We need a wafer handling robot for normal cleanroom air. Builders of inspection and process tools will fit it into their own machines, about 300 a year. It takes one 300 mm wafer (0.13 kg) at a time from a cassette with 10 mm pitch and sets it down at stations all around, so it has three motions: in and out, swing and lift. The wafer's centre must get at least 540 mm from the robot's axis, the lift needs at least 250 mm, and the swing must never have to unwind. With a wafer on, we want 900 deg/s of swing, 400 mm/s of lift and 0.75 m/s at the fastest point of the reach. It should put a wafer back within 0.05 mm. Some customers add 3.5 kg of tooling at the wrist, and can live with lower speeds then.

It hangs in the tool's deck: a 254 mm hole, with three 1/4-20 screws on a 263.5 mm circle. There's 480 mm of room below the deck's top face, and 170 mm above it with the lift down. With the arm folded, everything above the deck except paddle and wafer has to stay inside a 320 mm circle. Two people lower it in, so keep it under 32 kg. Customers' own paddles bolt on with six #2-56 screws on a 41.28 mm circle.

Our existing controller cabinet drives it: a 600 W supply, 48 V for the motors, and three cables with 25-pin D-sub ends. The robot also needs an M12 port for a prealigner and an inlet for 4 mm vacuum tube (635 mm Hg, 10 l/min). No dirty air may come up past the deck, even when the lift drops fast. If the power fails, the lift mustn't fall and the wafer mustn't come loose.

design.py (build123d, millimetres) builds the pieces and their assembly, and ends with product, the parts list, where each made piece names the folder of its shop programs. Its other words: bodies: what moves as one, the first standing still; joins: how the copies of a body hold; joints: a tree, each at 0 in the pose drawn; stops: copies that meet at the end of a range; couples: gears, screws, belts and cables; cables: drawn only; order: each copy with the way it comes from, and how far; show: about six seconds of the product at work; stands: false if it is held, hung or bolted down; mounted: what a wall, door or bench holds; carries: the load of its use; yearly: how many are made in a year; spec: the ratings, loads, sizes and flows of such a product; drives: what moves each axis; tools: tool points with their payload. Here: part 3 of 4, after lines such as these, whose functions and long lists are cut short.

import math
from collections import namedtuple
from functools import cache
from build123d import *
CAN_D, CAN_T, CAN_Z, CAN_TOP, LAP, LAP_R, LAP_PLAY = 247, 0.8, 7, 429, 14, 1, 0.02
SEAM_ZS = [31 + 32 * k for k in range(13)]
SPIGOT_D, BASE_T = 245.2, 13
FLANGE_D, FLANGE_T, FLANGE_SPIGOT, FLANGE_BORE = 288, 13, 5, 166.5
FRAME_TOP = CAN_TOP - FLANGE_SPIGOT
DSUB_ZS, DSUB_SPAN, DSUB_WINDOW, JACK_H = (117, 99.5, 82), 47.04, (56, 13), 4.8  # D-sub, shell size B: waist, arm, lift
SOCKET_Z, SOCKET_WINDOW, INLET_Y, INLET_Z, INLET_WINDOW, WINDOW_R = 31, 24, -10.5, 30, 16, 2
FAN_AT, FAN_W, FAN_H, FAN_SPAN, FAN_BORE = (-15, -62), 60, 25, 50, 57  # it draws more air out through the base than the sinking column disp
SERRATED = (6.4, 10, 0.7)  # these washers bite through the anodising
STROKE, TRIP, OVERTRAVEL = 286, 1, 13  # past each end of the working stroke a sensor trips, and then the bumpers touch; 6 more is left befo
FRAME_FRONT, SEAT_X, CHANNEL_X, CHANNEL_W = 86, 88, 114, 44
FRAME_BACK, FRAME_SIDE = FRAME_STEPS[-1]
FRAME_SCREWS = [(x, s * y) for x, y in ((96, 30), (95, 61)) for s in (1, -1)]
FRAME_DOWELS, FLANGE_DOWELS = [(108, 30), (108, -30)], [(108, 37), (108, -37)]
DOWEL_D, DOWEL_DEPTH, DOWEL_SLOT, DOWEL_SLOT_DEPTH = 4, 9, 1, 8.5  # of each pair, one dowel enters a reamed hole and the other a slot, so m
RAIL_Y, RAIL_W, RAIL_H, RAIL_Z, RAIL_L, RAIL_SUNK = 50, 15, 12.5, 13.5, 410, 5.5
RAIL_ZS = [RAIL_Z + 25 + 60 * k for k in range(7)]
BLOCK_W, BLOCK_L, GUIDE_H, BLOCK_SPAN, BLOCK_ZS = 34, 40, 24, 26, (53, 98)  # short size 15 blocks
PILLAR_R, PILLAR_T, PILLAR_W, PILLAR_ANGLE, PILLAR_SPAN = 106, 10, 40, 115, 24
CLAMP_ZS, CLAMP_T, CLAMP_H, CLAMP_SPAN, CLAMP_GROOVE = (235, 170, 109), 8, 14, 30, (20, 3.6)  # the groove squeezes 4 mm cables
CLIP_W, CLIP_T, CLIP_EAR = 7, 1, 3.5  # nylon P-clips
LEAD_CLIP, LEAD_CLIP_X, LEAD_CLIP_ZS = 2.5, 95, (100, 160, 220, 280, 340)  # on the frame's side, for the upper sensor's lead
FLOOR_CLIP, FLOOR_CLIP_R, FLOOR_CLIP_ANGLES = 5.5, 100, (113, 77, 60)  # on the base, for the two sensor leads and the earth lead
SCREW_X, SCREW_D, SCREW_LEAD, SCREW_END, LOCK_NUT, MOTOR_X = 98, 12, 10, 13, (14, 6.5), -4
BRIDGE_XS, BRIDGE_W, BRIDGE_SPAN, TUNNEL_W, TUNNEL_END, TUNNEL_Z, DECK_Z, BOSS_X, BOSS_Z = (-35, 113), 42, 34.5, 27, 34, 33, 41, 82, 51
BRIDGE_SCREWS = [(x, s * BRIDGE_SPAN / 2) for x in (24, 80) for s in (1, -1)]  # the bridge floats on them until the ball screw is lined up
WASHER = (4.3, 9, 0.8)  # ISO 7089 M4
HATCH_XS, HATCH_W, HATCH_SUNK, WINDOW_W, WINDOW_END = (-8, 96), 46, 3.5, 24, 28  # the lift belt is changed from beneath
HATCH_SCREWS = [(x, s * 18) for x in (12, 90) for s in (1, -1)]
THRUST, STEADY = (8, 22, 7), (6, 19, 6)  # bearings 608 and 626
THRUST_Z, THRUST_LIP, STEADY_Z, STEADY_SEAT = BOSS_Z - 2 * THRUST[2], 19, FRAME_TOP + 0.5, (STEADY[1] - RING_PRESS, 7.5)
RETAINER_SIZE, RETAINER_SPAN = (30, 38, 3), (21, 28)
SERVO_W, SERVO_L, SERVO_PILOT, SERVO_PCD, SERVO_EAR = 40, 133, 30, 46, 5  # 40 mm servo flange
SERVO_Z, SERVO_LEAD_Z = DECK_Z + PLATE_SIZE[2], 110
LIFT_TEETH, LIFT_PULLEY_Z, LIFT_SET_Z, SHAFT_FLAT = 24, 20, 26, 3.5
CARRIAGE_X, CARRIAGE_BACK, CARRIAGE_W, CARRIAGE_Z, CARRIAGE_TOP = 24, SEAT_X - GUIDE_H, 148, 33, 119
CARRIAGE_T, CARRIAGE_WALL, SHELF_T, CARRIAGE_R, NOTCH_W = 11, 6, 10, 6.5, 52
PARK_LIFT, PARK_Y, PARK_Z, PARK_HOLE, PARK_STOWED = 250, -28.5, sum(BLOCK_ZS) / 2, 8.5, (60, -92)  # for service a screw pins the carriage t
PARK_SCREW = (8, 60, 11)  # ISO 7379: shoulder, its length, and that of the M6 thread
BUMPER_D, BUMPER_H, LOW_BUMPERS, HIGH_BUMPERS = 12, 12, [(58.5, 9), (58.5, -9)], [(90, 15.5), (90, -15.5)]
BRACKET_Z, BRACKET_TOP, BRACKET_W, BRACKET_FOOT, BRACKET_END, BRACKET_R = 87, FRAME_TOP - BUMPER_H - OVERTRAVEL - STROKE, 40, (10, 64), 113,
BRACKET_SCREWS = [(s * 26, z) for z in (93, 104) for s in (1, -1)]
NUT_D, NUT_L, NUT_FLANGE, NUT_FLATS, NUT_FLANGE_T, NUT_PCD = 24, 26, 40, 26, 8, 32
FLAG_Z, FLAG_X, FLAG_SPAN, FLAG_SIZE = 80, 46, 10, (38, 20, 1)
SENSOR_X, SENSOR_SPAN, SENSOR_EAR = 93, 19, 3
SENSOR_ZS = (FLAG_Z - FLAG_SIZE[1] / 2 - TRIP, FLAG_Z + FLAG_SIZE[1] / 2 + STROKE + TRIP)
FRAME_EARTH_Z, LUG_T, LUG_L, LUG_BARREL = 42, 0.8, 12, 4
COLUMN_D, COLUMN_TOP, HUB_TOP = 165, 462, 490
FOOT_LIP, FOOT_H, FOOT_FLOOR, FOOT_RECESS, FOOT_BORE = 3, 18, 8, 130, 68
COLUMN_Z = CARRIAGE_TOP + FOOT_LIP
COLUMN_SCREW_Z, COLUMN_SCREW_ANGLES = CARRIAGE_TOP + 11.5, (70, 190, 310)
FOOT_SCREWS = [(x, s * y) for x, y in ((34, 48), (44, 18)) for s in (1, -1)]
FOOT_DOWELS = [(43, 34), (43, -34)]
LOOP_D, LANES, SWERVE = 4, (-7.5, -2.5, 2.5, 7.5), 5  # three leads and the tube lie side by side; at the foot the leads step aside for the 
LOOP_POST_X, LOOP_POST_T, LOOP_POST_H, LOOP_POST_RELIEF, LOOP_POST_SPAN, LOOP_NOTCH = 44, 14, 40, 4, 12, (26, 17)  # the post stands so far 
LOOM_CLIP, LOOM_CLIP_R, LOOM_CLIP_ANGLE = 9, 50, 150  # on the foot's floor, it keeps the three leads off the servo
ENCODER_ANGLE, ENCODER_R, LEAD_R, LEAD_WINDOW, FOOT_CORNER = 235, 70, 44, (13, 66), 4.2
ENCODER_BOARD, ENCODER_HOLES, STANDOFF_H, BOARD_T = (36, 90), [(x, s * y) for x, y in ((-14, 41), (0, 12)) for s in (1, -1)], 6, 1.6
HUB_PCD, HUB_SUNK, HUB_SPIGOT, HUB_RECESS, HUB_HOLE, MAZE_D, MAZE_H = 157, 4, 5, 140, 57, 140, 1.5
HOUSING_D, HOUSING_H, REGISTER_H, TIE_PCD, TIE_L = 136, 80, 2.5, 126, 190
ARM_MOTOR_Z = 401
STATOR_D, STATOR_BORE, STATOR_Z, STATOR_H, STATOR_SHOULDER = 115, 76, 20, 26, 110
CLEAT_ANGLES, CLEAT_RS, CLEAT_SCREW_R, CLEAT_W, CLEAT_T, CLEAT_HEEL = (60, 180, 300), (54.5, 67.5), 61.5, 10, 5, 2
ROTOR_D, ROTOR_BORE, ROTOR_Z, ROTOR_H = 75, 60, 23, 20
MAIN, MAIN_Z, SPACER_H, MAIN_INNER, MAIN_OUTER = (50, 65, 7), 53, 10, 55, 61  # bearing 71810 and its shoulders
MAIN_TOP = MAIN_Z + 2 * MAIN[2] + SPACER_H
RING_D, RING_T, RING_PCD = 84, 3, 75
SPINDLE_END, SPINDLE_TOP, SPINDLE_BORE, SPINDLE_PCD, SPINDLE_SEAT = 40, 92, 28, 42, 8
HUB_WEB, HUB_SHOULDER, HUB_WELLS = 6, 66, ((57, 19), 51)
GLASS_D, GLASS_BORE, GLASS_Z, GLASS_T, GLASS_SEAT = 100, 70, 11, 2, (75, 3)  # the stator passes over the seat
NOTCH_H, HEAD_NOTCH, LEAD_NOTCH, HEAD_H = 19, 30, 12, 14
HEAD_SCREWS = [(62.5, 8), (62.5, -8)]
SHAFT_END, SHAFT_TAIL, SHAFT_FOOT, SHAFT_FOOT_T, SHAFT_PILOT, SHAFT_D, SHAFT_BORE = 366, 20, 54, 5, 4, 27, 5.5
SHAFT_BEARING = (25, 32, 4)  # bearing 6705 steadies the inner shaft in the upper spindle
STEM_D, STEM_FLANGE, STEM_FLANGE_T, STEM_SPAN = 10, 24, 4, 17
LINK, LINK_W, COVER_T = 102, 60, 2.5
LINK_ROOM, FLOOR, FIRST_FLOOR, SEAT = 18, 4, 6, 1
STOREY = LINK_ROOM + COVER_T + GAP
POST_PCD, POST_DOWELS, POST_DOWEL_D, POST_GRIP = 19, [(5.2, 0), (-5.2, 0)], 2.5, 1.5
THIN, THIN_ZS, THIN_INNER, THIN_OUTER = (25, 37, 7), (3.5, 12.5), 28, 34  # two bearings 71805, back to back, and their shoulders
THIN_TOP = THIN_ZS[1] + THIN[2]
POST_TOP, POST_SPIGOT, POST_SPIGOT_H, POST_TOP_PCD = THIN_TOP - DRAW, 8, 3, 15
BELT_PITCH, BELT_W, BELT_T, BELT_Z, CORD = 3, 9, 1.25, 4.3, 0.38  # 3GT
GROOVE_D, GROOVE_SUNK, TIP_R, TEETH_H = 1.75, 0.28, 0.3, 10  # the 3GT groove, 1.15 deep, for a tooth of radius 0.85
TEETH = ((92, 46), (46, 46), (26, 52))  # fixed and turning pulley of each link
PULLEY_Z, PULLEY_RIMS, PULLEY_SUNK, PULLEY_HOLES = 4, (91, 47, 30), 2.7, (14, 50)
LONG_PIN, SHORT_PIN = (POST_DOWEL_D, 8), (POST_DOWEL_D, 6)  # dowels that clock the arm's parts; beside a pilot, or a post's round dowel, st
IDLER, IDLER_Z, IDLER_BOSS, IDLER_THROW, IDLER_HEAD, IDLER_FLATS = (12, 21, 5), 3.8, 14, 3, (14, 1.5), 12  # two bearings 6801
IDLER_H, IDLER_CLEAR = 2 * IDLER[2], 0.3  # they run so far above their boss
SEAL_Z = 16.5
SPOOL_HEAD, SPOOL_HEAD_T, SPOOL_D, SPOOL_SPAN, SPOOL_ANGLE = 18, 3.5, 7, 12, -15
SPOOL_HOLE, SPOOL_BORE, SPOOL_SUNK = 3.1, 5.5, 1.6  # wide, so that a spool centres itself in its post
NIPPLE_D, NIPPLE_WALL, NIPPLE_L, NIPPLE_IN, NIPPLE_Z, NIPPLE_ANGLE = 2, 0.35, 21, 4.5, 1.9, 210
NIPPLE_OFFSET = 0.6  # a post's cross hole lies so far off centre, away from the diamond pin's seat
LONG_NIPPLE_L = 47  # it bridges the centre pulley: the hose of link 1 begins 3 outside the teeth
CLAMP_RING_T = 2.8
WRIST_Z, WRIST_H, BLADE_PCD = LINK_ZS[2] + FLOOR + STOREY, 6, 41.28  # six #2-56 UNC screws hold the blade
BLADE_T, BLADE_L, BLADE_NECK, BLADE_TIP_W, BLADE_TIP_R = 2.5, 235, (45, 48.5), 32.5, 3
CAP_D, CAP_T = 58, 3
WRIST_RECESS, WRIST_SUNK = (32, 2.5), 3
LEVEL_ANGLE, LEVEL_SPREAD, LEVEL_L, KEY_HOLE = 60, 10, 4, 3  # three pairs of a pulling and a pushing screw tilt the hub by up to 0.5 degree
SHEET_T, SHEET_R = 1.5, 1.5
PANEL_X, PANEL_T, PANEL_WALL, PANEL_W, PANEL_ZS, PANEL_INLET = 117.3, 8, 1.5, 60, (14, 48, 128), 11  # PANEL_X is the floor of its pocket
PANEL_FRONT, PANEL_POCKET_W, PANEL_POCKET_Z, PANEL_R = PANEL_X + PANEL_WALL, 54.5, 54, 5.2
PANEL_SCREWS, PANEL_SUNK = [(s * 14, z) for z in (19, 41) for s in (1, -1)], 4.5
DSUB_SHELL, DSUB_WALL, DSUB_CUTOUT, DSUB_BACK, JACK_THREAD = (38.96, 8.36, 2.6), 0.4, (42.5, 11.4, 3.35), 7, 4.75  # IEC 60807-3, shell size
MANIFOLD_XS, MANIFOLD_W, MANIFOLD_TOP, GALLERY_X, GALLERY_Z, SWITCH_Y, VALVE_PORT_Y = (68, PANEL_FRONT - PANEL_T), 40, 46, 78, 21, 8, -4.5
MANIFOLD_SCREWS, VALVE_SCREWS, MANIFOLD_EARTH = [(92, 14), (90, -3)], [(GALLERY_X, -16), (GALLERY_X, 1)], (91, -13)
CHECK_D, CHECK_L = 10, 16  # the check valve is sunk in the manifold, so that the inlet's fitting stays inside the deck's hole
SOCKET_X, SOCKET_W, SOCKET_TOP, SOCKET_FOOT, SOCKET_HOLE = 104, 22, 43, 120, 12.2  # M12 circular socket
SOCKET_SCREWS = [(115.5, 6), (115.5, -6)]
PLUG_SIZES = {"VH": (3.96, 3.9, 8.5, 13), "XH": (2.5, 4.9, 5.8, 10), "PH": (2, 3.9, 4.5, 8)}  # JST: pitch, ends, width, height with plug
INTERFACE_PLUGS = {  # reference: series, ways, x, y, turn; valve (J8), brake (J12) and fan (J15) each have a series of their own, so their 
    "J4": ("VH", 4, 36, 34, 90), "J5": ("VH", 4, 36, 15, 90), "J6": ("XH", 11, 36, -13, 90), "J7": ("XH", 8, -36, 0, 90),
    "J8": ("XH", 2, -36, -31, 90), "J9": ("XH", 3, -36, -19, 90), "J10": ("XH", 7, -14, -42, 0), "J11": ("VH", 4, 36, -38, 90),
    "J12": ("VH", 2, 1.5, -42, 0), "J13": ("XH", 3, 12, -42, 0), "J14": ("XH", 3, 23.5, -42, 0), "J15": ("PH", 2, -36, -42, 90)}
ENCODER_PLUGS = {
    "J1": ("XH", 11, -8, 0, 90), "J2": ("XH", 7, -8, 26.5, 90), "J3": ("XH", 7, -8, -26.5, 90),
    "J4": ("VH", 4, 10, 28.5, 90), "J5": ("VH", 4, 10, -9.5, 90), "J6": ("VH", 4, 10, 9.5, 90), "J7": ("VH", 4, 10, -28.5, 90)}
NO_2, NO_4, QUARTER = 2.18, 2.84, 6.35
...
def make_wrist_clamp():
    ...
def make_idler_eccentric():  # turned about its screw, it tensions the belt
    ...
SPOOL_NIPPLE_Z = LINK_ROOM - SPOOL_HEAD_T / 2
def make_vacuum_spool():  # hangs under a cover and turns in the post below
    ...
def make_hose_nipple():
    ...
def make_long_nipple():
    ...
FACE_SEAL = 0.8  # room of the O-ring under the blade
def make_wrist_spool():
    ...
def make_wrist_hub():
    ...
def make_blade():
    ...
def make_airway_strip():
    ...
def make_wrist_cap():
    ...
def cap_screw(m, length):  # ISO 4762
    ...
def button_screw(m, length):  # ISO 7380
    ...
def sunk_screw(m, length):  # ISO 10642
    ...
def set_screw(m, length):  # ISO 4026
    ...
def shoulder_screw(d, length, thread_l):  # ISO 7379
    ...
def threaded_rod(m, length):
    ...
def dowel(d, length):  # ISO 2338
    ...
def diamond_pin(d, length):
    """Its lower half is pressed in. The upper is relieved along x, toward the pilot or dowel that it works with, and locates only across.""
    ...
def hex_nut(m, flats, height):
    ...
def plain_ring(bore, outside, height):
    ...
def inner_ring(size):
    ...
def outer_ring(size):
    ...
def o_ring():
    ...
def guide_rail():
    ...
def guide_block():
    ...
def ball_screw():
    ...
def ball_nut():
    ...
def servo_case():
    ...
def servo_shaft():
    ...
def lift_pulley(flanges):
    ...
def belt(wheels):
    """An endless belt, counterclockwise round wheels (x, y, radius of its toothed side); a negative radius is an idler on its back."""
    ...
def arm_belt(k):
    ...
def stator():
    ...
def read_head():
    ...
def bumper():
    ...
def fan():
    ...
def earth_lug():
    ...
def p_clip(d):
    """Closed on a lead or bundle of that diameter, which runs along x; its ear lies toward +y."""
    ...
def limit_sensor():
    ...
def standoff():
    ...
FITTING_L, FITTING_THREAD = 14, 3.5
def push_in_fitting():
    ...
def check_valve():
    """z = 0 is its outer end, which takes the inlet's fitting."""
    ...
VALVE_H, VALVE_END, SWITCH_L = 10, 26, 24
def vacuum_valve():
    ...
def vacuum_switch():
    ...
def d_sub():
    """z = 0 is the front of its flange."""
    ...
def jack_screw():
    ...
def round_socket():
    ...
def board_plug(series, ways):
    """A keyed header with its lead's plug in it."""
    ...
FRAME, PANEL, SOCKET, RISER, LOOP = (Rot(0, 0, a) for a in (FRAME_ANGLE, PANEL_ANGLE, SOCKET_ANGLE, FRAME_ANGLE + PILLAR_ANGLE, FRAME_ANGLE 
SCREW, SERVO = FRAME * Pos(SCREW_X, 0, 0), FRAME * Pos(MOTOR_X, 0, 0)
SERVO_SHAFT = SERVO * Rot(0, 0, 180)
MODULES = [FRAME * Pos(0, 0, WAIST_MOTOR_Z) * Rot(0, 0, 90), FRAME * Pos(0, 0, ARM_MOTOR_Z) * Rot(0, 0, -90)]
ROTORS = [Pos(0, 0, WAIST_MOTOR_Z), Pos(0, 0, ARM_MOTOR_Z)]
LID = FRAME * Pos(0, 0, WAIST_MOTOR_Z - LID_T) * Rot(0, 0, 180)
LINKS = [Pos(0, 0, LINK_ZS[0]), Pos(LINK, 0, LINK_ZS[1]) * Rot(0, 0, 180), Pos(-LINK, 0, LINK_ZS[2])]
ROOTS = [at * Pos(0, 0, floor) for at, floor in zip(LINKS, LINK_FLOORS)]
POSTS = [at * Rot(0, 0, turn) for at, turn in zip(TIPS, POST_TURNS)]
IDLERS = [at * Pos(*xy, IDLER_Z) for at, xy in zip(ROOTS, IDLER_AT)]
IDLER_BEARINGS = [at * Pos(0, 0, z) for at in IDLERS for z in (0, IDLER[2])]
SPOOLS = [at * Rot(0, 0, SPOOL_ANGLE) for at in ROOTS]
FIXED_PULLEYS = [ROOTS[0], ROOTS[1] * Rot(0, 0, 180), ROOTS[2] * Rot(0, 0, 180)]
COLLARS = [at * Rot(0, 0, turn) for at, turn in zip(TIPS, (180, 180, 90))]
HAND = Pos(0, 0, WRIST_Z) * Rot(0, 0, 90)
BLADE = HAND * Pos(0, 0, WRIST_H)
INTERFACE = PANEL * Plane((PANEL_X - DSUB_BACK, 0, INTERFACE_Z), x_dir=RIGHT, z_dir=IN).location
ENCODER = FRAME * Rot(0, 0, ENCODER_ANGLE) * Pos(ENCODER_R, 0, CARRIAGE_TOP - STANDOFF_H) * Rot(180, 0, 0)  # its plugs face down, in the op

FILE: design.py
LOOP_POST_Z = CARRIAGE_TOP - LOOP_POST_H
LOOP_CLAMPS = [at * Rot(0, -90, 0) for at in (*[RISER * Pos(PILLAR_R, 0, z) for z in CLAMP_ZS], LOOP * Pos(LOOP_POST_X, 0, LOOP_POST_Z + CLAMP_H / 2))]
GUIDE_CLAMP = LOOP * Pos(TROUGH_FRONT, 0, CLAMP_ZS[0]) * Rot(0, -90, 0)
LEAD_CLIPS = [FRAME * Plane((LEAD_CLIP_X - clip_reach(LEAD_CLIP), FRAME_SIDE, z), x_dir=UP, z_dir=LEFT).location for z in LEAD_CLIP_ZS]
FLOOR_CLIPS = [FRAME * Rot(0, 0, a) * Pos(FLOOR_CLIP_R, 0, BASE_T) * Rot(0, 0, 90) for a in FLOOR_CLIP_ANGLES]
LOOM_CLIPS = [FRAME * Rot(0, 0, LOOM_CLIP_ANGLE) * Pos(LOOM_CLIP_R, 0, CARRIAGE_TOP + FOOT_FLOOR) * Rot(0, 0, -90)]
CLIP_SEATS = [at * Pos(0, clip_reach(d), 2 * CLIP_T) for d, places in ((LEAD_CLIP, LEAD_CLIPS), (FLOOR_CLIP, FLOOR_CLIPS), (LOOM_CLIP, LOOM_CLIPS)) for at in places]
PLUGS = {(body, ref): (board * Pos(x, y, BOARD_T) * Rot(0, 0, turn), (series, ways))
         for body, board, table in (("frame", INTERFACE, INTERFACE_PLUGS), ("column", ENCODER, ENCODER_PLUGS)) for ref, (series, ways, x, y, turn) in table.items()}
SENSORS = [FRAME * Plane((SENSOR_X, FRAME_SIDE, z), x_dir=OUT, z_dir=LEFT).location for z in SENSOR_ZS]
POST_NIPPLES = [at * Rot(0, 0, NIPPLE_ANGLE) * Pos(THIN_INNER / 2 - NIPPLE_IN, NIPPLE_OFFSET, NIPPLE_Z) * Rot(0, 90, 0) for at in POSTS]
SPOOL_NIPPLES = [at * Pos(SPOOL_HEAD / 2 - NIPPLE_IN, 0, SPOOL_NIPPLE_Z) * Rot(0, 90, 0) for at in SPOOLS]
SPOOL_NIPPLE_LS = (LONG_NIPPLE_L, NIPPLE_L, NIPPLE_L)

FITTINGS = [PANEL * facing([(MANIFOLD_XS[1], INLET_Y, INLET_Z)], IN)[0], PANEL * facing([(GALLERY_X, -MANIFOLD_W / 2, GALLERY_Z)], LEFT)[0], Pos(0, 0, STEM_Z) * Rot(180, 0, 0),
            FRAME * facing(level(CARRIAGE_TOP, BULKHEAD), UP)[0], FRAME * facing(level(CARRIAGE_TOP + FOOT_FLOOR, BULKHEAD), DOWN)[0]]
SWITCH = PANEL * facing([(MANIFOLD_XS[0], SWITCH_Y, GALLERY_Z)], OUT)[0]
ROUND_SOCKET = SOCKET * Pos(SOCKET_X, 0, SOCKET_Z) * Rot(0, 90, 0)
FAN = FRAME * Pos(*FAN_AT, BASE_T)
LUGS = [PANEL * Pos(*MANIFOLD_EARTH, MANIFOLD_TOP) * Rot(0, 0, -90), FRAME * Plane((SENSOR_X, FRAME_SIDE, FRAME_EARTH_Z), x_dir=DOWN, z_dir=LEFT).location]
CLEATS = [at * Rot(0, 0, a) * Pos(0, 0, STATOR_Z) for at in MODULES for a in CLEAT_ANGLES]


def screwed(places, points, way):
    """The place of a screw at each point of each part."""
    return [place * at for place in (places if isinstance(places, list) else [places]) for at in facing(points, way)]


if __name__ == "__main__":
    pillar, housing, spindle, rotor_hub, clamp_ring = make_pillar(), make_motor_housing(), make_spindle(), make_rotor_hub(), make_clamp_ring()
    inner_spacer, outer_spacer, post, elbow_pulley, cleat = make_inner_spacer(), make_outer_spacer(), make_joint_post(), make_elbow_pulley(), make_stator_cleat()
    eccentric, spool, nipple, joint_spacer, loop_clamp = make_idler_eccentric(), make_vacuum_spool(), make_hose_nipple(), make_joint_spacer(), make_loop_clamp()
    main_zs, flange_top, plate_x = (MAIN_Z, MAIN_TOP - MAIN[2]), CAN_TOP + FLANGE_T, CARRIAGE_BACK - CARRIAGE_T
    thin_places = [at * Pos(0, 0, z) for at in POSTS for z in THIN_ZS]
    lower_seats, upper_seats = (screwed(FRAME, level(z, FRAME_SCREWS), way) for z, way in ((BASE_SUNK, UP), (flange_top - FLANGE_SUNK, DOWN)))
    pulley_seat = PULLEY_Z + TEETH_H - PULLEY_SUNK
    assembly = Compound(children=[
        FRAME * make_base_plate(),  # Base plate-1
        FRAME * Pos(0, 0, BASE_T) * make_main_frame(),  # Main frame-1
        *[FRAME * Rot(0, 0, a) * Pos(PILLAR_R, 0, BASE_T) * pillar for a in (PILLAR_ANGLE, -PILLAR_ANGLE)],  # Pillar
        FRAME * Pos(0, 0, CAN_TOP) * make_top_flange(),  # Top flange-1
        FRAME * Pos(0, 0, CAN_Z) * make_can(),  # Can-1
        *[at * button_screw(3, 8) for at in screwed(FRAME, [(CAN_D / 2 + LAP_PLAY, LAP / 2, z) for z in SEAM_ZS], IN)],  # Seam screw
        *[at * plain_ring(*SERRATED) for at in lower_seats + upper_seats],  # Serrated washer
        *[at * Pos(0, 0, SERRATED[2]) * cap_screw(6, 16) for at in lower_seats],  # Lower frame screw
        *[at * Pos(0, 0, SERRATED[2]) * cap_screw(6, 20) for at in upper_seats],  # Upper frame screw
        *[at * cap_screw(5, 16) for at in screwed(FRAME, level(BASE_SUNK, PILLAR_SCREWS), UP)],  # Lower pillar screw
        *[at * cap_screw(5, 20) for at in screwed(FRAME, level(flange_top - FLANGE_SUNK, PILLAR_SCREWS), DOWN)],  # Upper pillar screw
        *[FRAME * Pos(p) * dowel(DOWEL_D, 16) for p in level(BASE_T - 8, FRAME_DOWELS) + level(FRAME_TOP - 8, FLANGE_DOWELS) + level(CARRIAGE_TOP - 8.5, FOOT_DOWELS)],  # Dowel
        *[FRAME * Pos(SEAT_X, y, RAIL_Z) * guide_rail() for y in (RAIL_Y, -RAIL_Y)],  # Guide rail
        *[FRAME * Pos(SEAT_X, y, z) * guide_block() for y in (RAIL_Y, -RAIL_Y) for z in BLOCK_ZS],  # Guide block
        *[at * cap_screw(5, 14) for at in screwed(FRAME, [(FRAME_BACK - RAIL_SUNK, y, z) for y, z in RAIL_SCREWS], IN)],  # Rail screw
        *[at * limit_sensor() for at in SENSORS],  # Limit sensor
        *[at * cap_screw(3, 8) for at in screwed(FRAME, [(x, FRAME_SIDE + SENSOR_EAR, z) for x, z in SENSOR_SCREWS], RIGHT)],  # Sensor screw
        *[FRAME * at * bumper() for at in facing(level(DECK_Z, LOW_BUMPERS), DOWN) + facing(level(FRAME_TOP, HIGH_BUMPERS), UP)],  # Bumper
        FAN * fan(),  # Exhaust fan-1
        *[at * cap_screw(4, 35) for at in screwed(FRAME, level(BASE_T + FAN_H, FAN_SCREWS), DOWN)],  # Fan screw
        *[at * earth_lug() for at in LUGS],  # Earth lug
        *[at * Pos(0, 0, LUG_T) * cap_screw(4, 8) for at in LUGS],  # Earth screw
        *[at * loop_clamp for at in LOOP_CLAMPS],  # Loop clamp
        LOOP * Pos(0, 0, BASE_T) * make_loop_guide(),  # Loop guide-1
        *[at * cap_screw(4, 16) for at in screwed(LOOP, level(BASE_SUNK, TROUGH_SCREWS), UP)],  # Loop guide screw
        GUIDE_CLAMP * make_guide_clamp(),  # Guide clamp-1
        *[at * cap_screw(4, 16) for at in screwed([*LOOP_CLAMPS, GUIDE_CLAMP], [(0, y, CLAMP_T) for y in across(CLAMP_SPAN)], DOWN)],  # Loop clamp screw
        *[at * p_clip(LEAD_CLIP) for at in LEAD_CLIPS],  # Lead clip
        *[at * p_clip(FLOOR_CLIP) for at in FLOOR_CLIPS],  # Floor clip
        *[at * p_clip(LOOM_CLIP) for at in LOOM_CLIPS],  # Loom clip
        *[at * button_screw(3, 8) for at in CLIP_SEATS],  # Clip screw
        FRAME * Pos(*PARK_STOWED, BASE_T) * shoulder_screw(*PARK_SCREW),  # Parking screw-1
        FRAME * Pos(0, 0, BASE_T) * make_drive_bridge(),  # Drive bridge-1
        *[at * cap_screw(4, 12) for at in screwed(FRAME, level(BRIDGE_SUNK, BRIDGE_SCREWS), UP)],  # Bridge screw
        FRAME * Pos(0, 0, HATCH_SUNK - SHEET_T) * make_belt_hatch(),  # Belt hatch-1
        *[at * button_screw(3, 6) for at in screwed(FRAME, level(HATCH_SUNK - SHEET_T, HATCH_SCREWS), UP)],  # Hatch screw
        SCREW * ball_screw(),  # Ball screw-1
        SCREW * Pos(0, 0, BRACKET_Z) * ball_nut(),  # Ball nut-1
        *[SCREW * Pos(0, 0, THRUST_Z + z) * inner_ring(THRUST) for z in (0, THRUST[2])],  # Thrust bearing inner
        *[SCREW * Pos(0, 0, THRUST_Z + z) * outer_ring(THRUST) for z in (0, THRUST[2])],  # Thrust bearing outer
        SCREW * Pos(0, 0, STEADY_Z) * inner_ring(STEADY),  # Steady bearing inner-1
        SCREW * Pos(0, 0, STEADY_Z) * outer_ring(STEADY),  # Steady bearing outer-1
        SCREW * Pos(0, 0, BOSS_Z) * make_bearing_retainer(),  # Bearing retainer-1
        *[at * button_screw(3, 10) for at in screwed(FRAME, level(BOSS_Z + RETAINER_SIZE[2], RETAINER_SCREWS), DOWN)],  # Retainer screw
        SCREW * Pos(0, 0, LIFT_PULLEY_Z - LOCK_NUT[1]) * hex_nut(8, *LOCK_NUT),  # Lock nut-1
        SERVO * Pos(0, 0, DECK_Z) * make_servo_plate(),  # Servo plate-1
        *[FRAME * Pos(p) * plain_ring(*WASHER) for p in level(SERVO_Z, PLATE_SCREWS)],  # Plate washer
        *[at * cap_screw(4, 12) for at in screwed(FRAME, level(SERVO_Z + WASHER[2], PLATE_SCREWS), DOWN)],  # Plate screw
        SERVO * Pos(0, 0, SERVO_Z) * servo_case(),  # Lift servo-1
        SERVO_SHAFT * Pos(0, 0, SERVO_Z) * servo_shaft(),  # Lift servo shaft-1
        *[at * cap_screw(4, 10) for at in screwed(SERVO, level(SERVO_Z + SERVO_EAR, SERVO_SCREWS), DOWN)],  # Servo screw
        SCREW * Pos(0, 0, LIFT_PULLEY_Z) * lift_pulley(1),  # Lift pulley-1
        SERVO_SHAFT * Pos(0, 0, LIFT_PULLEY_Z) * lift_pulley(2),  # Servo pulley-1
        *[at * set_screw(3, 5) for at in screwed([SCREW, SERVO_SHAFT], [(SHAFT_FLAT + 5, 0, LIFT_SET_Z)], IN)],  # Set screw
        FRAME * Pos(0, 0, LIFT_SET_Z - BELT_W / 2) * belt([(x, 0, tip_d(LIFT_TEETH) / 2) for x in (MOTOR_X, SCREW_X)]),  # Lift belt-1
        PANEL * Pos(0, 0, BASE_T) * make_vacuum_manifold(),  # Vacuum manifold-1
        *[at * cap_screw(4, 16) for at in screwed(PANEL, level(BASE_SUNK, MANIFOLD_SCREWS), UP)],  # Manifold screw
        PANEL * Pos(GALLERY_X, 0, MANIFOLD_TOP) * vacuum_valve(),  # Vacuum valve-1
        *[at * cap_screw(2.5, 16) for at in screwed(PANEL, level(MANIFOLD_TOP + VALVE_H, VALVE_SCREWS), DOWN)],  # Valve screw
        SWITCH * vacuum_switch(),  # Vacuum switch-1
        *[at * push_in_fitting() for at in FITTINGS],  # Push-in fitting
        FITTINGS[0] * check_valve(),  # Check valve-1
        PANEL * Pos(MANIFOLD_XS[1], 0, 0) * make_connector_panel(),  # Connector panel-1
        *[at * cap_screw(4, 12) for at in screwed(PANEL, [(PANEL_FRONT - PANEL_SUNK, y, z) for y, z in PANEL_SCREWS], IN)],  # Panel screw
        *[at * cap_screw(3, 8) for at in screwed(SOCKET, level(BASE_T + SHEET_T, SOCKET_SCREWS), DOWN)],  # Socket screw
        INTERFACE * make_interface_board(),  # Interface board-1
        *[PANEL * Plane.YZ.location * Pos(0, z, PANEL_X) * d_sub() for z in DSUB_ZS],  # Axis connector
        *[at * jack_screw() for at in screwed(PANEL, [(PANEL_FRONT, y, z) for y, z in JACK_SCREWS], IN)],  # Jack screw
        *[at * cap_screw(NO_4, JACK_THREAD) for at in screwed(INTERFACE, level(BOARD_T, INTERFACE_HOLES), DOWN)],  # Connector screw
        *[at * board_plug(*kind) for at, kind in PLUGS.values() if kind == ("VH", 4)],  # Motor plug
        *[at * board_plug(*kind) for at, kind in PLUGS.values() if kind == ("XH", 2)],  # Coil plug
        *[at * board_plug(*kind) for at, kind in PLUGS.values() if kind == ("VH", 2)],  # Brake plug
        *[at * board_plug(*kind) for at, kind in PLUGS.values() if kind == ("PH", 2)],  # Fan plug
        *[at * board_plug(*kind) for at, kind in PLUGS.values() if kind == ("XH", 3)],  # Sensor plug
        *[at * board_plug(*kind) for at, kind in PLUGS.values() if kind == ("XH", 7)],  # Encoder plug
        *[at * board_plug(*kind) for at, kind in PLUGS.values() if kind == ("XH", 8)],  # Prealigner plug
        *[at * board_plug(*kind) for at, kind in PLUGS.values() if kind == ("XH", 11)],  # Signal plug
        SOCKET * Pos(SOCKET_X, 0, BASE_T) * make_socket_bracket(),  # Socket bracket-1
        ROUND_SOCKET * round_socket(),  # Prealigner socket-1
        ROUND_SOCKET * Pos(0, 0, -3) * hex_nut(12, 15, 3),  # Socket nut-1
        FRAME * Pos(0, 0, CARRIAGE_Z) * make_carriage(),  # Carriage-1
        *[at * cap_screw(4, 16) for at in screwed(FRAME, [(plate_x, y, z) for y, z in BLOCK_SCREWS], OUT)],  # Block screw
        SCREW * Pos(0, 0, BRACKET_Z) * make_nut_bracket(),  # Nut bracket-1
        *[at * cap_screw(5, 20) for at in screwed(FRAME, [(plate_x, y, z) for y, z in BRACKET_SCREWS], OUT)],  # Bracket screw
        *[at * cap_screw(4, 16) for at in screwed(SCREW, level(BRACKET_Z - NUT_FLANGE_T, NUT_SCREWS), UP)],  # Nut screw
        FRAME * Pos(FLAG_X, CARRIAGE_W / 2, FLAG_Z) * Rot(-90, 0, 0) * make_limit_flag(),  # Limit flag-1
        *[at * button_screw(3, 6) for at in screwed(FRAME, [(FLAG_X, CARRIAGE_W / 2 + FLAG_SIZE[2], FLAG_Z + dz) for dz in across(FLAG_SPAN)], RIGHT)],  # Flag screw
        FRAME * Pos(0, 0, CARRIAGE_TOP) * make_column_foot(),  # Column foot-1
        *[at * cap_screw(5, 16) for at in screwed(FRAME, level(CARRIAGE_TOP + FOOT_FLOOR, FOOT_SCREWS), DOWN)],  # Foot screw
        LOOP * Pos(LOOP_POST_X, 0, LOOP_POST_Z) * make_loop_post(),  # Loop post-1
        *[at * cap_screw(4, 16) for at in screwed(FRAME, level(CARRIAGE_TOP + FOOT_FLOOR, LOOP_POST_SCREWS), DOWN)],  # Loop post screw
        FRAME * Pos(0, 0, COLUMN_Z) * make_column_tube(),  # Column tube-1
        *[at * sunk_screw(4, 16) for at in screwed([FRAME * Rot(0, 0, a) for a in COLUMN_SCREW_ANGLES], [(COLUMN_D / 2 - COLUMN_SUNK, 0, COLUMN_SCREW_Z)], IN)],  # Column screw
        FRAME * Pos(0, 0, COLUMN_TOP) * make_hub_ring(),  # Hub ring-1
        *[at * cap_screw(3, 30) for at in screwed(FRAME, level(HUB_TOP - HUB_SUNK, HUB_SCREWS), DOWN)],  # Hub screw
        *[at * housing for at in MODULES],  # Motor housing
        *[at * Pos(0, 0, STATOR_Z) * stator() for at in MODULES],  # Stator
        *[at * cleat for at in CLEATS],  # Stator cleat
        *[at * cap_screw(3, 12) for at in screwed(CLEATS, [(CLEAT_SCREW_R, 0, -CLEAT_T)], UP)],  # Cleat screw
        *[at * Pos(0, 0, z) * outer_ring(MAIN) for at in MODULES for z in main_zs],  # Spindle bearing outer
        *[at * Pos(0, 0, z) * inner_ring(MAIN) for at in ROTORS for z in main_zs],  # Spindle bearing inner
        *[at * Pos(0, 0, MAIN_Z + MAIN[2]) * outer_spacer for at in MODULES],  # Outer spacer
        *[at * Pos(0, 0, MAIN_Z + MAIN[2]) * inner_spacer for at in ROTORS],  # Inner spacer
        *[at * Pos(0, 0, MAIN_Z - RING_T) * clamp_ring for at in MODULES],  # Clamp ring
        *[at * cap_screw(3, 8) for at in screwed(MODULES, level(MAIN_Z - RING_T, RING_SCREWS), UP)],  # Clamp ring screw
        *[at * spindle for at in ROTORS],  # Spindle
        *[at * Pos(p) * Rot(0, 0, SPINDLE_DOWEL_ANGLE) * diamond_pin(*LONG_PIN) for at in ROTORS for p in level(SPINDLE_TOP - 5, SPINDLE_DOWEL)],  # Spindle dowel
        *[at * rotor_hub for at in ROTORS],  # Rotor hub
        *[at * cap_screw(4, 12) for at in screwed(ROTORS, level(SPINDLE_END - HUB_WEB, SPINDLE_SCREWS), UP)],  # Rotor hub screw
        *[at * Pos(0, 0, ROTOR_Z) * plain_ring(ROTOR_BORE, ROTOR_D, ROTOR_H) for at in ROTORS],  # Rotor
        *[at * Pos(0, 0, GLASS_Z) * plain_ring(GLASS_BORE, GLASS_D, GLASS_T) for at in ROTORS],  # Encoder ring
        *[at * Pos(0, 0, NOTCH_H) * read_head() for at in MODULES],  # Read head
        *[at * cap_screw(2.5, 16) for at in screwed(MODULES, level(NOTCH_H - HEAD_H + 4, HEAD_SCREWS), UP)],  # Read head screw
        Pos(0, 0, SHAFT_END) * make_inner_shaft(),  # Inner shaft-1
        *[at * cap_screw(4, 12) for at in facing(level(SHAFT_FOOT_Z + SHAFT_FOOT_T, SPINDLE_SCREWS), DOWN)],  # Inner shaft screw
        Pos(0, 0, SHAFT_SEAT) * inner_ring(SHAFT_BEARING),  # Shaft bearing inner-1
        Pos(0, 0, SHAFT_SEAT) * outer_ring(SHAFT_BEARING),  # Shaft bearing outer-1
        LID * make_motor_lid(),  # Motor lid-1
        *[FRAME * Pos(p) * threaded_rod(6, TIE_L) for p in level(HUB_TOP + 1, TIE_RODS)],  # Tie rod
        *[at * hex_nut(6, 10, 5.2) for at in screwed(LID, level(0, TIE_RODS), UP)],  # Tie nut
        LID * Pos(0, 0, -STEM_FLANGE_T) * make_vacuum_stem(),  # Vacuum stem-1
        *[at * cap_screw(3, 10) for at in screwed(LID, level(-STEM_FLANGE_T, STEM_SCREWS), UP)],  # Stem screw
        ENCODER * make_encoder_board(),  # Encoder board-1
        *[at * standoff() for at in screwed(FRAME, level(CARRIAGE_TOP, ENCODER_SCREWS), UP)],  # Board spacer
        *[at * cap_screw(3, 5) for at in screwed(ENCODER, level(BOARD_T, ENCODER_HOLES), DOWN)],  # Board screw
        LINKS[0] * make_first_link(),  # First link-1
        LINKS[1] * make_second_link(),  # Second link-1
        LINKS[2] * make_third_link(),  # Third link-1
        ROOTS[0] * Pos(0, 0, LINK_ROOM) * make_first_cover(),  # First cover-1
        ROOTS[1] * Pos(0, 0, LINK_ROOM) * make_second_cover(),  # Second cover-1
        ROOTS[2] * Pos(0, 0, LINK_ROOM) * make_third_cover(),  # Third cover-1
        *[at * sunk_screw(2.5, 8) for root, points in zip(ROOTS, COVER_SCREWS) for at in screwed(root, level(LINK_ROOM + COVER_T, points), DOWN)],  # Cover screw
        *[at * button_screw(4, 10) for at in screwed(ROOTS[0], level(0, SPINDLE_SCREWS), DOWN)],  # Shoulder screw
        *[at * cap_screw(2.5, 8) for at in screwed(ROOTS[1:], level(0, COLLAR_SCREWS), DOWN)],  # Elbow screw
        *[at * post for at in POSTS],  # Joint post
        *[at * cap_screw(2.5, 8) for at in screwed(POSTS, level(-POST_GRIP, POST_SCREWS), UP)],  # Post screw
        *[at * Pos(*POST_DOWELS[0], -3.5) * dowel(*LONG_PIN) for at in POSTS],  # Post dowel
        *[at * Pos(*POST_DOWELS[1], LONG_PIN[1] - 3.5) * Rot(180, 0, 0) * diamond_pin(*LONG_PIN) for at in POSTS],  # Post diamond pin
        *[at * inner_ring(THIN) for at in thin_places],  # Joint bearing inner
        *[at * outer_ring(THIN) for at in thin_places],  # Joint bearing outer
        *[at * Pos(0, 0, THIN_ZS[0] + THIN[2]) * joint_spacer for at in POSTS],  # Joint spacer
        *[at * elbow_pulley for at in COLLARS[:2]],  # Elbow pulley
        COLLARS[2] * make_wrist_pulley(),  # Wrist pulley-1
        *[at * Pos(p) * diamond_pin(*SHORT_PIN) for at in COLLARS for p in level(STOREY + SEAT - 3.5, COLLAR_DOWEL)],  # Collar dowel
        *[at * Pos(p) * diamond_pin(*LONG_PIN) for at in FIXED_PULLEYS for p in level(POST_TOP - STOREY - FLOOR - 4, PULLEY_DOWEL)],  # Pulley dowel
        FIXED_PULLEYS[0] * make_centre_pulley(),  # Centre pulley-1
        FIXED_PULLEYS[1] * make_first_post_pulley(),  # First post pulley-1
        FIXED_PULLEYS[2] * make_second_post_pulley(),  # Second post pulley-1
        *[at * cap_screw(2.5, 25) for at in screwed(FIXED_PULLEYS[0], level(pulley_seat, CENTRE_SCREWS), DOWN)],  # Centre pulley screw
        *[at * cap_screw(2.5, 25) for at in screwed(FIXED_PULLEYS[1:], level(pulley_seat, PULLEY_SCREWS), DOWN)],  # Post pulley screw
        ROOTS[0] * Pos(0, 0, BELT_Z) * arm_belt(0),  # First belt-1
        ROOTS[1] * Pos(0, 0, BELT_Z) * arm_belt(1),  # Second belt-1
        ROOTS[2] * Pos(0, 0, BELT_Z) * arm_belt(2),  # Third belt-1
        *[at * inner_ring(IDLER) for at in IDLER_BEARINGS],  # Idler inner
        *[at * outer_ring(IDLER) for at in IDLER_BEARINGS],  # Idler outer
        *[at * eccentric for at in IDLERS],  # Idler eccentric
        *[at * button_screw(3, 16) for at in screwed(IDLERS, [(IDLER_THROW, 0, IDLER_H + IDLER_HEAD[1])], DOWN)],  # Idler screw
        *[at * spool for at in SPOOLS],  # Vacuum spool
        *[at * button_screw(2.5, 4) for at in screwed(ROOTS, level(LINK_ROOM + COVER_T - SPOOL_SUNK, SPOOL_SCREWS), DOWN)],  # Spool screw
        *[at * nipple for at in POST_NIPPLES + SPOOL_NIPPLES[1:]],  # Hose nipple
        SPOOL_NIPPLES[0] * make_long_nipple(),  # Long nipple-1
        POSTS[2] * Pos(0, 0, THIN_TOP) * make_wrist_clamp(),  # Wrist clamp-1
        *[at * sunk_screw(2.5, 8) for at in screwed(POSTS[2], level(THIN_TOP + CLAMP_RING_T, PULLEY_SCREWS), DOWN)],  # Wrist clamp screw
        POSTS[2] * make_wrist_spool(),  # Wrist spool-1

        *[at * o_ring() for at in (Pos(0, 0, STEM_SEAL_Z), *[at * Pos(0, 0, SEAL_Z - STOREY - FLOOR) for at in ROOTS], POSTS[2] * Pos(0, 0, SEAL_Z), BLADE * Pos(0, 0, -FACE_SEAL / 2))],  # O-ring
        HAND * make_wrist_hub(),  # Wrist hub-1
        *[at * cap_screw(2.5, 8) for at in screwed(HAND, level(WRIST_H - WRIST_SUNK, WRIST_SCREWS), DOWN)],  # Wrist screw
        *[at * set_screw(3, LEVEL_L) for at in screwed(HAND, level(SEAT + LEVEL_L, LEVEL_SCREWS), DOWN)],  # Levelling screw
        *[BLADE * Pos(p) * dowel(*SHORT_PIN) for p in level(-3.7, BLADE_DOWELS)],  # Blade dowel
        BLADE * make_blade(),  # Blade-1
        BLADE * make_airway_strip(),  # Airway strip-1
        BLADE * Pos(0, 0, BLADE_T) * make_wrist_cap(),  # Wrist cap-1
        *[at * sunk_screw(NO_2, 9.5) for at in screwed(BLADE, level(BLADE_T + CAP_T, BLADE_SCREWS), DOWN)],  # Blade screw
    ])


# ---------------------------------------------------------------- product
def n(name, count=1, lot=0):
    """The names of a piece's copies: the first count of them, or a later lot of as many."""
    return [f"{name}-{lot * count + k + 1}" for k in range(count)]


def only(name, *numbers):
    return [f"{name}-{k}" for k in numbers]


def made(material, finish, *names):
    return {name: {"folder": name.lower().replace(" ", "_"), "material": material, "finish": finish} for name in names}


def standard(size, *names, **more):
    return {name: {"bought": size, **more} for name in names}


def bought(what, material, finish, grams, *threads):
    return {"bought": what, "material": material, "finish": finish, "grams": grams, **({"threads": list(threads)} if threads else {})}


def thread(d, start, way, length, male=False, pitch=None):
    return {"male": male, "d": d, "pitch": pitch or THREADS[d][0], "from": list(start), "to": list(Vector(start) + Vector(way) * length)}


def point(place, x=0, y=0, z=0):
    return [round(v, 2) for v in (place * Pos(x, y, z)).position]


def heading(place, way):
    return [round(v, 4) for v in (place * Pos(way)).position - place.position]


def via(body, place, at, way):
    return [body, point(place, *at), heading(place, Vector(way).normalized())]


def put(copies, way=UP, travel=30, place=None):
    return {"put": copies if isinstance(copies, list) else [copies], "from": heading(place, way) if place else list(way), "travel": travel}


def group(name, steps, way=UP, travel=60, place=None):
    return [{"group": name, "steps": steps}, put("@" + name, way, travel, place)]


ALU, STAINLESS, SHEET, BLACK, STEEL = "aluminium 6061-T6", "stainless steel 303", "stainless steel 304", "#141416 anodised", "stainless steel"
SERVO_NAME = "brushless servo motor 48 V 150 W, 0.48 N m, 3000 rpm, with 24 V holding brake and 5 V batteryless multi-turn absolute encoder, BiSS-C"
MOTOR_NAME = "frameless torque motor 115 x 26, 48 V 2.5 A, 3 N m"
GUIDE_NAME, SCREW_NAME = "linear guide size 15, preloaded, rail tapped from below", "ball screw 12 x 10 with flanged nut, ends machined"
# The arm's moment, 19 N m at worst, goes from the upper spindle into the column through its two 71810, 17 apart: 1.1 kN each at most, a sixth of their static rating.
# The 6705 only steadies the inner shaft against the pull of the first belt.
MAIN_NAME, SHAFT_BEARING_NAME = "angular contact ball bearing 71810, 50 x 65 x 7, flush ground, conductive grease", "ball bearing 6705 ZZ, 25 x 32 x 4"
# Elbow 1 bears 13.4 N m at full load and reach. Back to back, its bearings act 23 apart: 580 N each, a fifth of their static rating.
THIN_NAME = "angular contact ball bearing 71805 AC, 25 x 37 x 7, 25 degrees, C0 3 kN, flush ground, conductive grease"
PIECES = {
    **made(ALU, BLACK, "Base plate", "Top flange", "Column tube", "Hub ring", "First link", "Second link", "Third link", "First cover", "Second cover", "Third cover", "Wrist hub", "Blade"),
    **made(ALU, "aluminium", "Main frame", "Pillar", "Drive bridge", "Bearing retainer", "Vacuum manifold", "Carriage", "Nut bracket", "Column foot", "Motor housing", "Stator cleat",
           "Connector panel", "Clamp ring", "Motor lid", "Elbow pulley", "Wrist pulley", "Centre pulley", "First post pulley", "Second post pulley", "Wrist clamp",
           "Servo plate", "Loop post", "Loop guide"),
    **made("stainless steel 430", STEEL, "Rotor hub"),
    **made(STAINLESS, STEEL, "Spindle", "Inner shaft", "Joint post", "Joint spacer", "Inner spacer", "Outer spacer", "Idler eccentric", "Wrist cap"),
    **made(SHEET, STEEL, "Can", "Socket bracket", "Limit flag", "Hose nipple", "Belt hatch", "Long nipple"),
    **made("brass C360", "brass", "Vacuum stem", "Vacuum spool", "Wrist spool"),
    **made("aluminium 5052-H32", BLACK, "Airway strip"),
    **made("acetal (POM)", "black plastic", "Loop clamp", "Guide clamp"),
    **made("FR4", "green plastic", "Interface board", "Encoder board"),
    # every screw and nut is set with thread-locker
    **standard("ISO4762 M6x16", "Lower frame screw"), **standard("ISO4762 M6x20", "Upper frame screw"), **standard("ROD M6x190", "Tie rod"), **standard("ISO4032 M6", "Tie nut"),
    **standard("ISO4762 M5x14", "Rail screw"), **standard("ISO4762 M5x16", "Lower pillar screw", "Foot screw"), **standard("ISO4762 M5x20", "Upper pillar screw", "Bracket screw"),
    **standard("ISO4762 M4x8", "Earth screw"), **standard("ISO4762 M4x10", "Servo screw"), **standard("ISO4762 M4x35", "Fan screw"), **standard("ISO7089 M4", "Plate washer"),
    **standard("ISO4762 M4x12", "Bridge screw", "Plate screw", "Panel screw", "Rotor hub screw", "Inner shaft screw"),
    **standard("ISO4762 M4x16", "Loop clamp screw", "Loop post screw", "Loop guide screw", "Manifold screw", "Block screw", "Nut screw"),
    **standard("ISO7380 M3x6", "Flag screw", "Hatch screw"), **standard("ISO4762 M3x8", "Sensor screw", "Socket screw", "Clamp ring screw"), **standard("ISO4762 M3x10", "Stem screw"),
    **standard("ISO7380 M3x8", "Clip screw"), **standard("ISO7380 M3x10", "Retainer screw"), **standard("ISO4762 M3x5", "Board screw"), **standard("ISO4762 M3x12", "Cleat screw"), **standard("ISO4762 M3x30", "Hub screw"),
    **standard("ISO4762 M2.5x8", "Elbow screw", "Wrist screw"), **standard("ISO4762 M2.5x8", "Post screw", finish="blackened steel"),
    **standard("ISO4762 M2.5x16", "Valve screw", "Read head screw"), **standard("ISO4762 M2.5x25", "Centre pulley screw", "Post pulley screw"),
    **standard("ISO7380 M3x8", "Seam screw", finish="blackened steel"), **standard("ISO7380 M3x16", "Idler screw"), **standard("ISO7380 M4x10", "Shoulder screw"),
    **standard("ISO10642 M4x16", "Column screw"), **standard("ISO10642 M2.5x8", "Wrist clamp screw"), **standard("ISO10642 M2.5x8", "Cover screw", finish="blackened steel"),
    **standard("ISO7380 M2.5x4", "Spool screw", finish="blackened steel"), **standard("ISO4026 M3x5", "Set screw"), **standard("ISO4026 M3x4", "Levelling screw"),
    **standard("ISO2338 4x16", "Dowel"), **standard("ISO2338 2.5x8", "Post dowel"), **standard("ISO2338 2.5x6", "Blade dowel"),
    **{name: bought(f"diamond locating pin {d} x {length}, shank m6, head g6, hardened", "stainless steel 420", STEEL, grams)
       for name, (d, length), grams in (("Post diamond pin", LONG_PIN, 0.3), ("Pulley dowel", LONG_PIN, 0.3), ("Spindle dowel", LONG_PIN, 0.3), ("Collar dowel", SHORT_PIN, 0.2))},
    **standard("BEARING 608", "Thrust bearing inner", "Thrust bearing outer"), **standard("BEARING 626", "Steady bearing inner", "Steady bearing outer"),
    **standard("BEARING 6801", "Idler inner", "Idler outer"), **standard("ORING 4.2x1", "O-ring"),
    "Blade screw": bought("countersunk socket screw #2-56 UNC x 3/8", SHEET, STEEL, 0.3, thread(NO_2, (0, 0, -1.4), DOWN, 8.1, male=True)),
    "Parking screw": bought("socket shoulder screw ISO 7379, 8 x 60, M6, class 12.9", "alloy steel 42CrMo4", "blackened steel", 31, thread(6, (0, 0, 0), DOWN, PARK_SCREW[2], male=True)),
    **{f"{name} clip": bought(f"nylon P-clip for {d} mm, M3", "PA6", "white plastic", grams) for name, d, grams in (("Lead", LEAD_CLIP, 0.2), ("Floor", FLOOR_CLIP, 0.3), ("Loom", LOOM_CLIP, 0.4))},
    "Spindle bearing inner": bought(MAIN_NAME, "bearing steel 100Cr6", "steel", 20), "Spindle bearing outer": bought(MAIN_NAME, "bearing steel 100Cr6", "steel", 31),
    "Joint bearing inner": bought(THIN_NAME, "bearing steel 100Cr6", "steel", 8), "Joint bearing outer": bought(THIN_NAME, "bearing steel 100Cr6", "steel", 13),
    "Shaft bearing inner": bought(SHAFT_BEARING_NAME, "bearing steel 100Cr6", "steel", 3), "Shaft bearing outer": bought(SHAFT_BEARING_NAME, "bearing steel 100Cr6", "steel", 4),
    "Guide rail": bought(GUIDE_NAME, "bearing steel 100Cr6", "steel", 510, *[thread(5, (0, 0, z - RAIL_Z), IN, 7.5) for z in RAIL_ZS]),
    "Guide block": bought(GUIDE_NAME, "bearing steel 100Cr6", "steel", 90, *[thread(4, (-GUIDE_H, y, 0), OUT, 6.5) for y in across(BLOCK_SPAN)]),
    "Ball screw": bought(SCREW_NAME, "bearing steel 100Cr6", "steel", 330, thread(8, (0, 0, SCREW_END), UP, 8.5, male=True, pitch=1)),
    "Lock nut": bought("bearing lock nut M8 x 1, 14 across flats, with locking screw", "steel", "blackened steel", 6, thread(8, (0, 0, 0), UP, LOCK_NUT[1], pitch=1)),
    "Ball nut": bought(SCREW_NAME, "bearing steel 100Cr6", "steel", 120),
    "Lift servo": bought(SERVO_NAME, "aluminium", "black paint", 725), "Lift servo shaft": bought(SERVO_NAME, "steel", "steel", 25),
    **{name: bought(f"timing pulley 3GT, 24 teeth, 8 mm bore, {flanges}", "aluminium", "aluminium", 11, thread(3, (9.8, 0, LIFT_SET_Z - LIFT_PULLEY_Z), IN, 5.8))
       for name, flanges in (("Lift pulley", "one flange"), ("Servo pulley", "two flanges"))},
    **{f"{name} belt": bought(f"timing belt {length}-3GT-9, glass cord", "rubber", "black rubber", grams)
       for name, length, grams in (("Lift", 276, 6), ("First", 420, 9), ("Second", 555, 12), ("Third", 330, 7))},
    "Stator": bought(MOTOR_NAME, "steel", "copper", 900), "Rotor": bought(MOTOR_NAME, "steel", "steel", 240),
    "Encoder ring": bought("glass encoder ring 100 x 70 x 2 with an absolute code track", "glass", "clear", 20),
    "Read head": bought("absolute optical encoder read head, 22 bits a turn, BiSS-C on RS-422, 5 V 150 mA", "ABS", "black plastic", 15),  # a count is 0.001 at the pad
    "Limit sensor": bought("slotted photo sensor 24 V 20 mA", "PC", "black plastic", 6),
    "Bumper": bought("urethane bumper 12 x 12, 90 Shore A, with M4 stud", "rubber", "black rubber", 3, thread(4, (0, 0, 0), DOWN, 6, male=True)),
    "Exhaust fan": bought("axial fan 60 x 25, 24 V 5 W, 65 m3/h, 180 Pa", "PBT-GF30", "black plastic", 80),
    "Earth lug": bought("crimp ring terminal M4 for 1.5 mm2", "copper", "zinc steel", 1),
    "Serrated washer": bought("serrated safety washer M6, 6.4 x 10 x 0.7", "spring steel", "zinc steel", 0.3),
    "Push-in fitting": bought("push-in fitting M5 for 4 mm tube", "brass", "chrome", 3, thread(5, (0, 0, 0), DOWN, FITTING_THREAD, male=True)),
    "Check valve": bought("check valve M5, male and female, rubber seat, opens from its male end at 0.05 bar", "brass", "chrome", 7,
                          thread(5, (0, 0, -CHECK_L), DOWN, FITTING_THREAD, male=True), thread(5, (0, 0, 0), DOWN, 5)),
    "Vacuum valve": bought("3/2 solenoid valve for vacuum, normally open, 24 V 1 W, for a sub-base", "PBT-GF30", "light grey plastic", 15),
    "Vacuum switch": bought("vacuum switch 24 V, M5 port", "aluminium", "blue paint", 12, thread(5, (0, 0, 0), DOWN, 4, male=True)),
    "Axis connector": bought("D-sub plug, 25 pins, 5 A, straight, for a board", "steel", "zinc steel", 12, *[thread(NO_4, (x, 0, 0), DOWN, DSUB_BACK) for x in across(DSUB_SPAN)]),
    "Jack screw": bought("D-sub jack screw #4-40 UNC", "brass", "chrome", 1, thread(NO_4, (0, 0, 0), DOWN, JACK_THREAD, male=True)),
    "Connector screw": bought("socket cap screw #4-40 UNC x 3/16", SHEET, STEEL, 0.5, thread(NO_4, (0, 0, 0), DOWN, JACK_THREAD, male=True)),
    "Prealigner socket": bought("M12 panel socket, 8 pins, 2 A", "brass", "black plastic", 14, thread(12, (0, 0, 0), DOWN, 7, male=True, pitch=1)),
    "Socket nut": bought("panel nut M12 x 1", "brass", "chrome", 2, thread(12, (0, 0, 0), UP, 3, pitch=1)),
    "Board spacer": bought("hexagon standoff M3 x 6, male and female", "brass", "chrome", 1, thread(3, (0, 0, 0), DOWN, 6, male=True), thread(3, (0, 0, STANDOFF_H), DOWN, 4.5)),
    "Motor plug": bought("JST VH header and plug, 4 ways, 10 A", "PA6", "white plastic", 2),
    "Brake plug": bought("JST VH header and plug, 2 ways, 10 A", "PA6", "white plastic", 1), "Fan plug": bought("JST PH header and plug, 2 ways, 2 A", "PA6", "white plastic", 0.3),
    **{name: bought(f"JST XH header and plug, {ways} ways, 3 A", "PA6", "white plastic", 1)
       for name, ways in (("Coil plug", 2), ("Sensor plug", 3), ("Encoder plug", 7), ("Prealigner plug", 8), ("Signal plug", 11))},
}
PIECES["Hub ring"]["threads"] = [thread(6, p, UP, HUB_TOP + MAZE_H - ARM_MOTOR_Z - HOUSING_H) for p in level(ARM_MOTOR_Z + HOUSING_H - COLUMN_TOP, TIE_RODS)]
PIECES["Can"]["flexible"] = True  # a springy wrap, opened at its seam to go round the frame
INTERFACE_PLUG_NAMES = [*n("Motor plug", 3), "Coil plug-1", "Brake plug-1", "Fan plug-1", *n("Sensor plug", 3), "Encoder plug-1", "Prealigner plug-1", "Signal plug-1"]
ENCODER_PLUG_NAMES = [*only("Encoder plug", 2, 3), "Signal plug-2", *only("Motor plug", 4, 5, 6, 7)]
ORDINALS = ("First", "Second", "Third")
TURNING_PULLEYS, HELD_PULLEYS = ("Elbow pulley-1", "Elbow pulley-2", "Wrist pulley-1"), ("Centre pulley-1", "First post pulley-1", "Second post pulley-1")
SPOOL_TUBES = ("Long nipple-1", "Hose nipple-4", "Hose nipple-5")
COVER_LOTS = [only("Cover screw", *range(1 + sum(map(len, COVER_SCREWS[:k])), 1 + sum(map(len, COVER_SCREWS[:k + 1])))) for k in range(3)]


def module_stator(k):
    return [*n("Motor housing", 1, k), *n("Stator", 1, k), *n("Spindle bearing outer", 2, k), *n("Outer spacer", 1, k), *n("Clamp ring", 1, k), *n("Clamp ring screw", 4, k),
            *n("Stator cleat", 3, k), *n("Cleat screw", 3, k), *n("Read head", 1, k), *n("Read head screw", 2, k)]


def module_rotor(k):
    return [*n("Spindle", 1, k), *n("Spindle dowel", 1, k), *n("Spindle bearing inner", 2, k), *n("Inner spacer", 1, k), *n("Rotor hub", 1, k), *n("Rotor hub screw", 6, k), *n("Rotor", 1, k),
            *n("Encoder ring", 1, k)]


def post_bearings(ring, k):
    return n(f"Joint bearing {ring}", 2, k)


def post_pins(k):
    return [*n("Post dowel", 1, k), *n("Post diamond pin", 1, k)]


def link_copies(k):
    name = ORDINALS[k]
    return [f"{name} link-1", f"{name} cover-1", f"{name} belt-1", *COVER_LOTS[k], *n("Joint post", 1, k), *n("Post screw", 6, k), *post_pins(k), *post_bearings("inner", k),
            *n("Joint spacer", 1, k), *n("Idler inner", 2, k), *n("Idler eccentric", 1, k), *n("Idler screw", 1, k), *n("Vacuum spool", 1, k), *n("Spool screw", 2, k),
            *n("Hose nipple", 1, k), SPOOL_TUBES[k], f"O-ring-{k + 2}"]


BODIES = {
    "frame": ["Base plate-1"],
    "ball screw": ["Ball screw-1", *n("Thrust bearing inner", 2), "Steady bearing inner-1", "Lift pulley-1", "Set screw-1", "Lock nut-1"],
    "lift rotor": ["Lift servo shaft-1", "Servo pulley-1", "Set screw-2"],
    "column": ["Carriage-1", *n("Guide block", 4), *n("Block screw", 8), "Nut bracket-1", *n("Bracket screw", 4), "Ball nut-1", *n("Nut screw", 4), "Limit flag-1",
               *n("Flag screw", 2), "Column foot-1", *n("Foot screw", 4), *only("Dowel", 5, 6), "Column tube-1", *n("Column screw", 3), "Hub ring-1", *n("Hub screw", 8),
               *module_stator(0), *module_stator(1), "Motor lid-1", *n("Tie rod", 4), *n("Tie nut", 4), "Vacuum stem-1", *n("Stem screw", 2), "O-ring-1", *only("Push-in fitting", 3, 4, 5),
               "Encoder board-1", *n("Board spacer", 4), *n("Board screw", 4), *ENCODER_PLUG_NAMES, "Loop post-1", *n("Loop post screw", 2), "Loop clamp-4", *n("Loop clamp screw", 2, 3),
               "Loom clip-1", "Clip screw-9"],
    "waist": ["Inner shaft-1", *n("Inner shaft screw", 6), *module_rotor(0), "Shaft bearing inner-1", "Centre pulley-1", "Pulley dowel-1", *n("Centre pulley screw", 5)],
    "link 1": [*link_copies(0), *module_rotor(1), "Shaft bearing outer-1", *n("Shoulder screw", 6), "First post pulley-1", "Pulley dowel-2", *n("Post pulley screw", 3)],
    "link 2": [*link_copies(1), "Elbow pulley-1", "Collar dowel-1", *post_bearings("outer", 0), *n("Elbow screw", 6), "Second post pulley-1", "Pulley dowel-3", *n("Post pulley screw", 3, 1)],
    "link 3": [*link_copies(2), "Elbow pulley-2", "Collar dowel-2", *post_bearings("outer", 1), *n("Elbow screw", 6, 1), "Wrist clamp-1", *n("Wrist clamp screw", 3)],
    "hand": ["Wrist hub-1", "Wrist pulley-1", "Collar dowel-3", *post_bearings("outer", 2), *n("Wrist screw", 3), *n("Levelling screw", 3), "Wrist spool-1", *only("O-ring", 5, 6), "Blade-1",
             *n("Blade dowel", 2), "Airway strip-1", "Wrist cap-1", *n("Blade screw", 6)],
    **{f"idler {k + 1}": n("Idler outer", 1, k) for k in range(6)},
}

JOINS = [
    *[[f"Dowel-{k + 1}", host, "press"] for k, host in enumerate(["Main frame-1"] * 4 + ["Carriage-1"] * 2)],
    *[[pin, f"Joint post-{k + 1}", "press"] for k in range(3) for pin in post_pins(k)],
    *[[f"Pulley dowel-{k + 1}", host, "press"] for k, host in enumerate(("Inner shaft-1", "Joint post-1", "Joint post-2"))],
    *[[f"Collar dowel-{k + 1}", host, "press"] for k, host in enumerate(TURNING_PULLEYS)],
    *[join for k in (1, 2) for join in ([f"Spindle dowel-{k}", f"Spindle-{k}", "press"], [f"Blade dowel-{k}", "Wrist hub-1", "press"])],
    *[[f"{ring}-{k}", f"Rotor hub-{k}", "glue"] for ring in ("Rotor", "Encoder ring") for k in (1, 2)],
    *[[tubes[k], f"{host}-{k + 1}", "glue"] for host, tubes in (("Joint post", n("Hose nipple", 3)), ("Vacuum spool", SPOOL_TUBES)) for k in range(3)],
    *[[name, "Interface board-1", "solder"] for name in INTERFACE_PLUG_NAMES + n("Axis connector", 3)],
    *[[name, "Encoder board-1", "solder"] for name in ENCODER_PLUG_NAMES],
    *[[ring, TURNING_PULLEYS[k], "press"] for k in range(3) for ring in post_bearings("outer", k)],
    *[[ring, f"Idler eccentric-{k + 1}", "press"] for k in range(3) for ring in n("Idler inner", 2, k)],
    ["Steady bearing outer-1", "Top flange-1", "press"], ["Shaft bearing inner-1", "Inner shaft-1", "press"], ["Airway strip-1", "Blade-1", "glue"], ["Wrist spool-1", "Wrist hub-1", "glue"],
]


def hinge(name, on, moves, place, swing=None):
    return {"name": name, "type": "hinge", "on": on, "moves": moves, "at": point(place), "axis": list(UP), **({"range": [-swing, swing]} if swing else {})}


REACH = 80  # link 1 turns so far each way from the folded pose; the wrist runs straight, to 4 x LINK x sin(angle)
JOINTS = [
    {"name": "lift", "type": "slide", "on": "frame", "moves": "column", "at": point(FRAME, SEAT_X, 0, BLOCK_ZS[1]), "axis": list(UP), "range": [-OVERTRAVEL, STROKE + OVERTRAVEL]},
    hinge("ball screw", "frame", "ball screw", SCREW * Pos(0, 0, BOSS_Z)), hinge("lift rotor", "frame", "lift rotor", SERVO * Pos(0, 0, SERVO_Z)),
    hinge("waist", "column", "waist", ROTORS[0] * Pos(0, 0, MAIN_TOP)), hinge("reach", "waist", "link 1", LINKS[0], REACH),
    hinge("elbow 1", "link 1", "link 2", POSTS[0], 2 * REACH), hinge("elbow 2", "link 2", "link 3", POSTS[1], 2 * REACH), hinge("wrist", "link 3", "hand", POSTS[2], REACH),
    *[hinge(f"idler {k + 1}", f"link {k // 2 + 1}", f"idler {k + 1}", at) for k, at in enumerate(IDLER_BEARINGS)],
]
ARM_JOINTS = ("reach", "elbow 1", "elbow 2", "wrist")
COUPLES = [
    {"follows": "ball screw", "drive": "lift", "ratio": -360 / SCREW_LEAD, "between": ["Ball screw-1", "Ball nut-1"], "unit": True},
    {"follows": "lift rotor", "drive": "ball screw", "between": ["Servo pulley-1", "Lift pulley-1"], "belt": "Lift belt-1"},
    *[{"follows": ARM_JOINTS[k + 1], "drive": ARM_JOINTS[k], "ratio": -TEETH[k][0] / TEETH[k][1], "between": [TURNING_PULLEYS[k], HELD_PULLEYS[k]], "belt": f"{ORDINALS[k]} belt-1"}
      for k in range(3)],  # a link carries its belt round a pulley that is fixed to the link before, so the next link turns back
    *[{"follows": f"idler {i}", "drive": ARM_JOINTS[k + 1], "between": [f"Idler outer-{i}", TURNING_PULLEYS[k]], "belt": f"{ORDINALS[k]} belt-1", "crossed": True}
      for k in range(3) for i in (2 * k + 1, 2 * k + 2)],  # no belt is crossed: an idler runs on its back, and so turns the other way
]


def plug(ref, body="frame", leaving=True, pin=0):
    at, (series, _) = PLUGS[body, ref]
    return via(body, at, (pin * PLUG_SIZES[series][0], 0, PLUG_SIZES[series][3]), UP if leaving else DOWN)


def cable(d, finish, *through):
    return {"d": d, "finish": finish, "through": list(through)}


LOOP_TURN_Z, RISER_X, ARCH_R = 70, PILLAR_R - LOOP_D / 2, 102
LEADS = FRAME * Rot(0, 0, ENCODER_ANGLE)
LEAD_LANES = {"J4": -28.5, "J2": -22.5, "J1": -17, "J6": -7.5, "J5": 9.5, "J3": 21, "J7": 28.5}  # where each lead passes the window in the column's foot
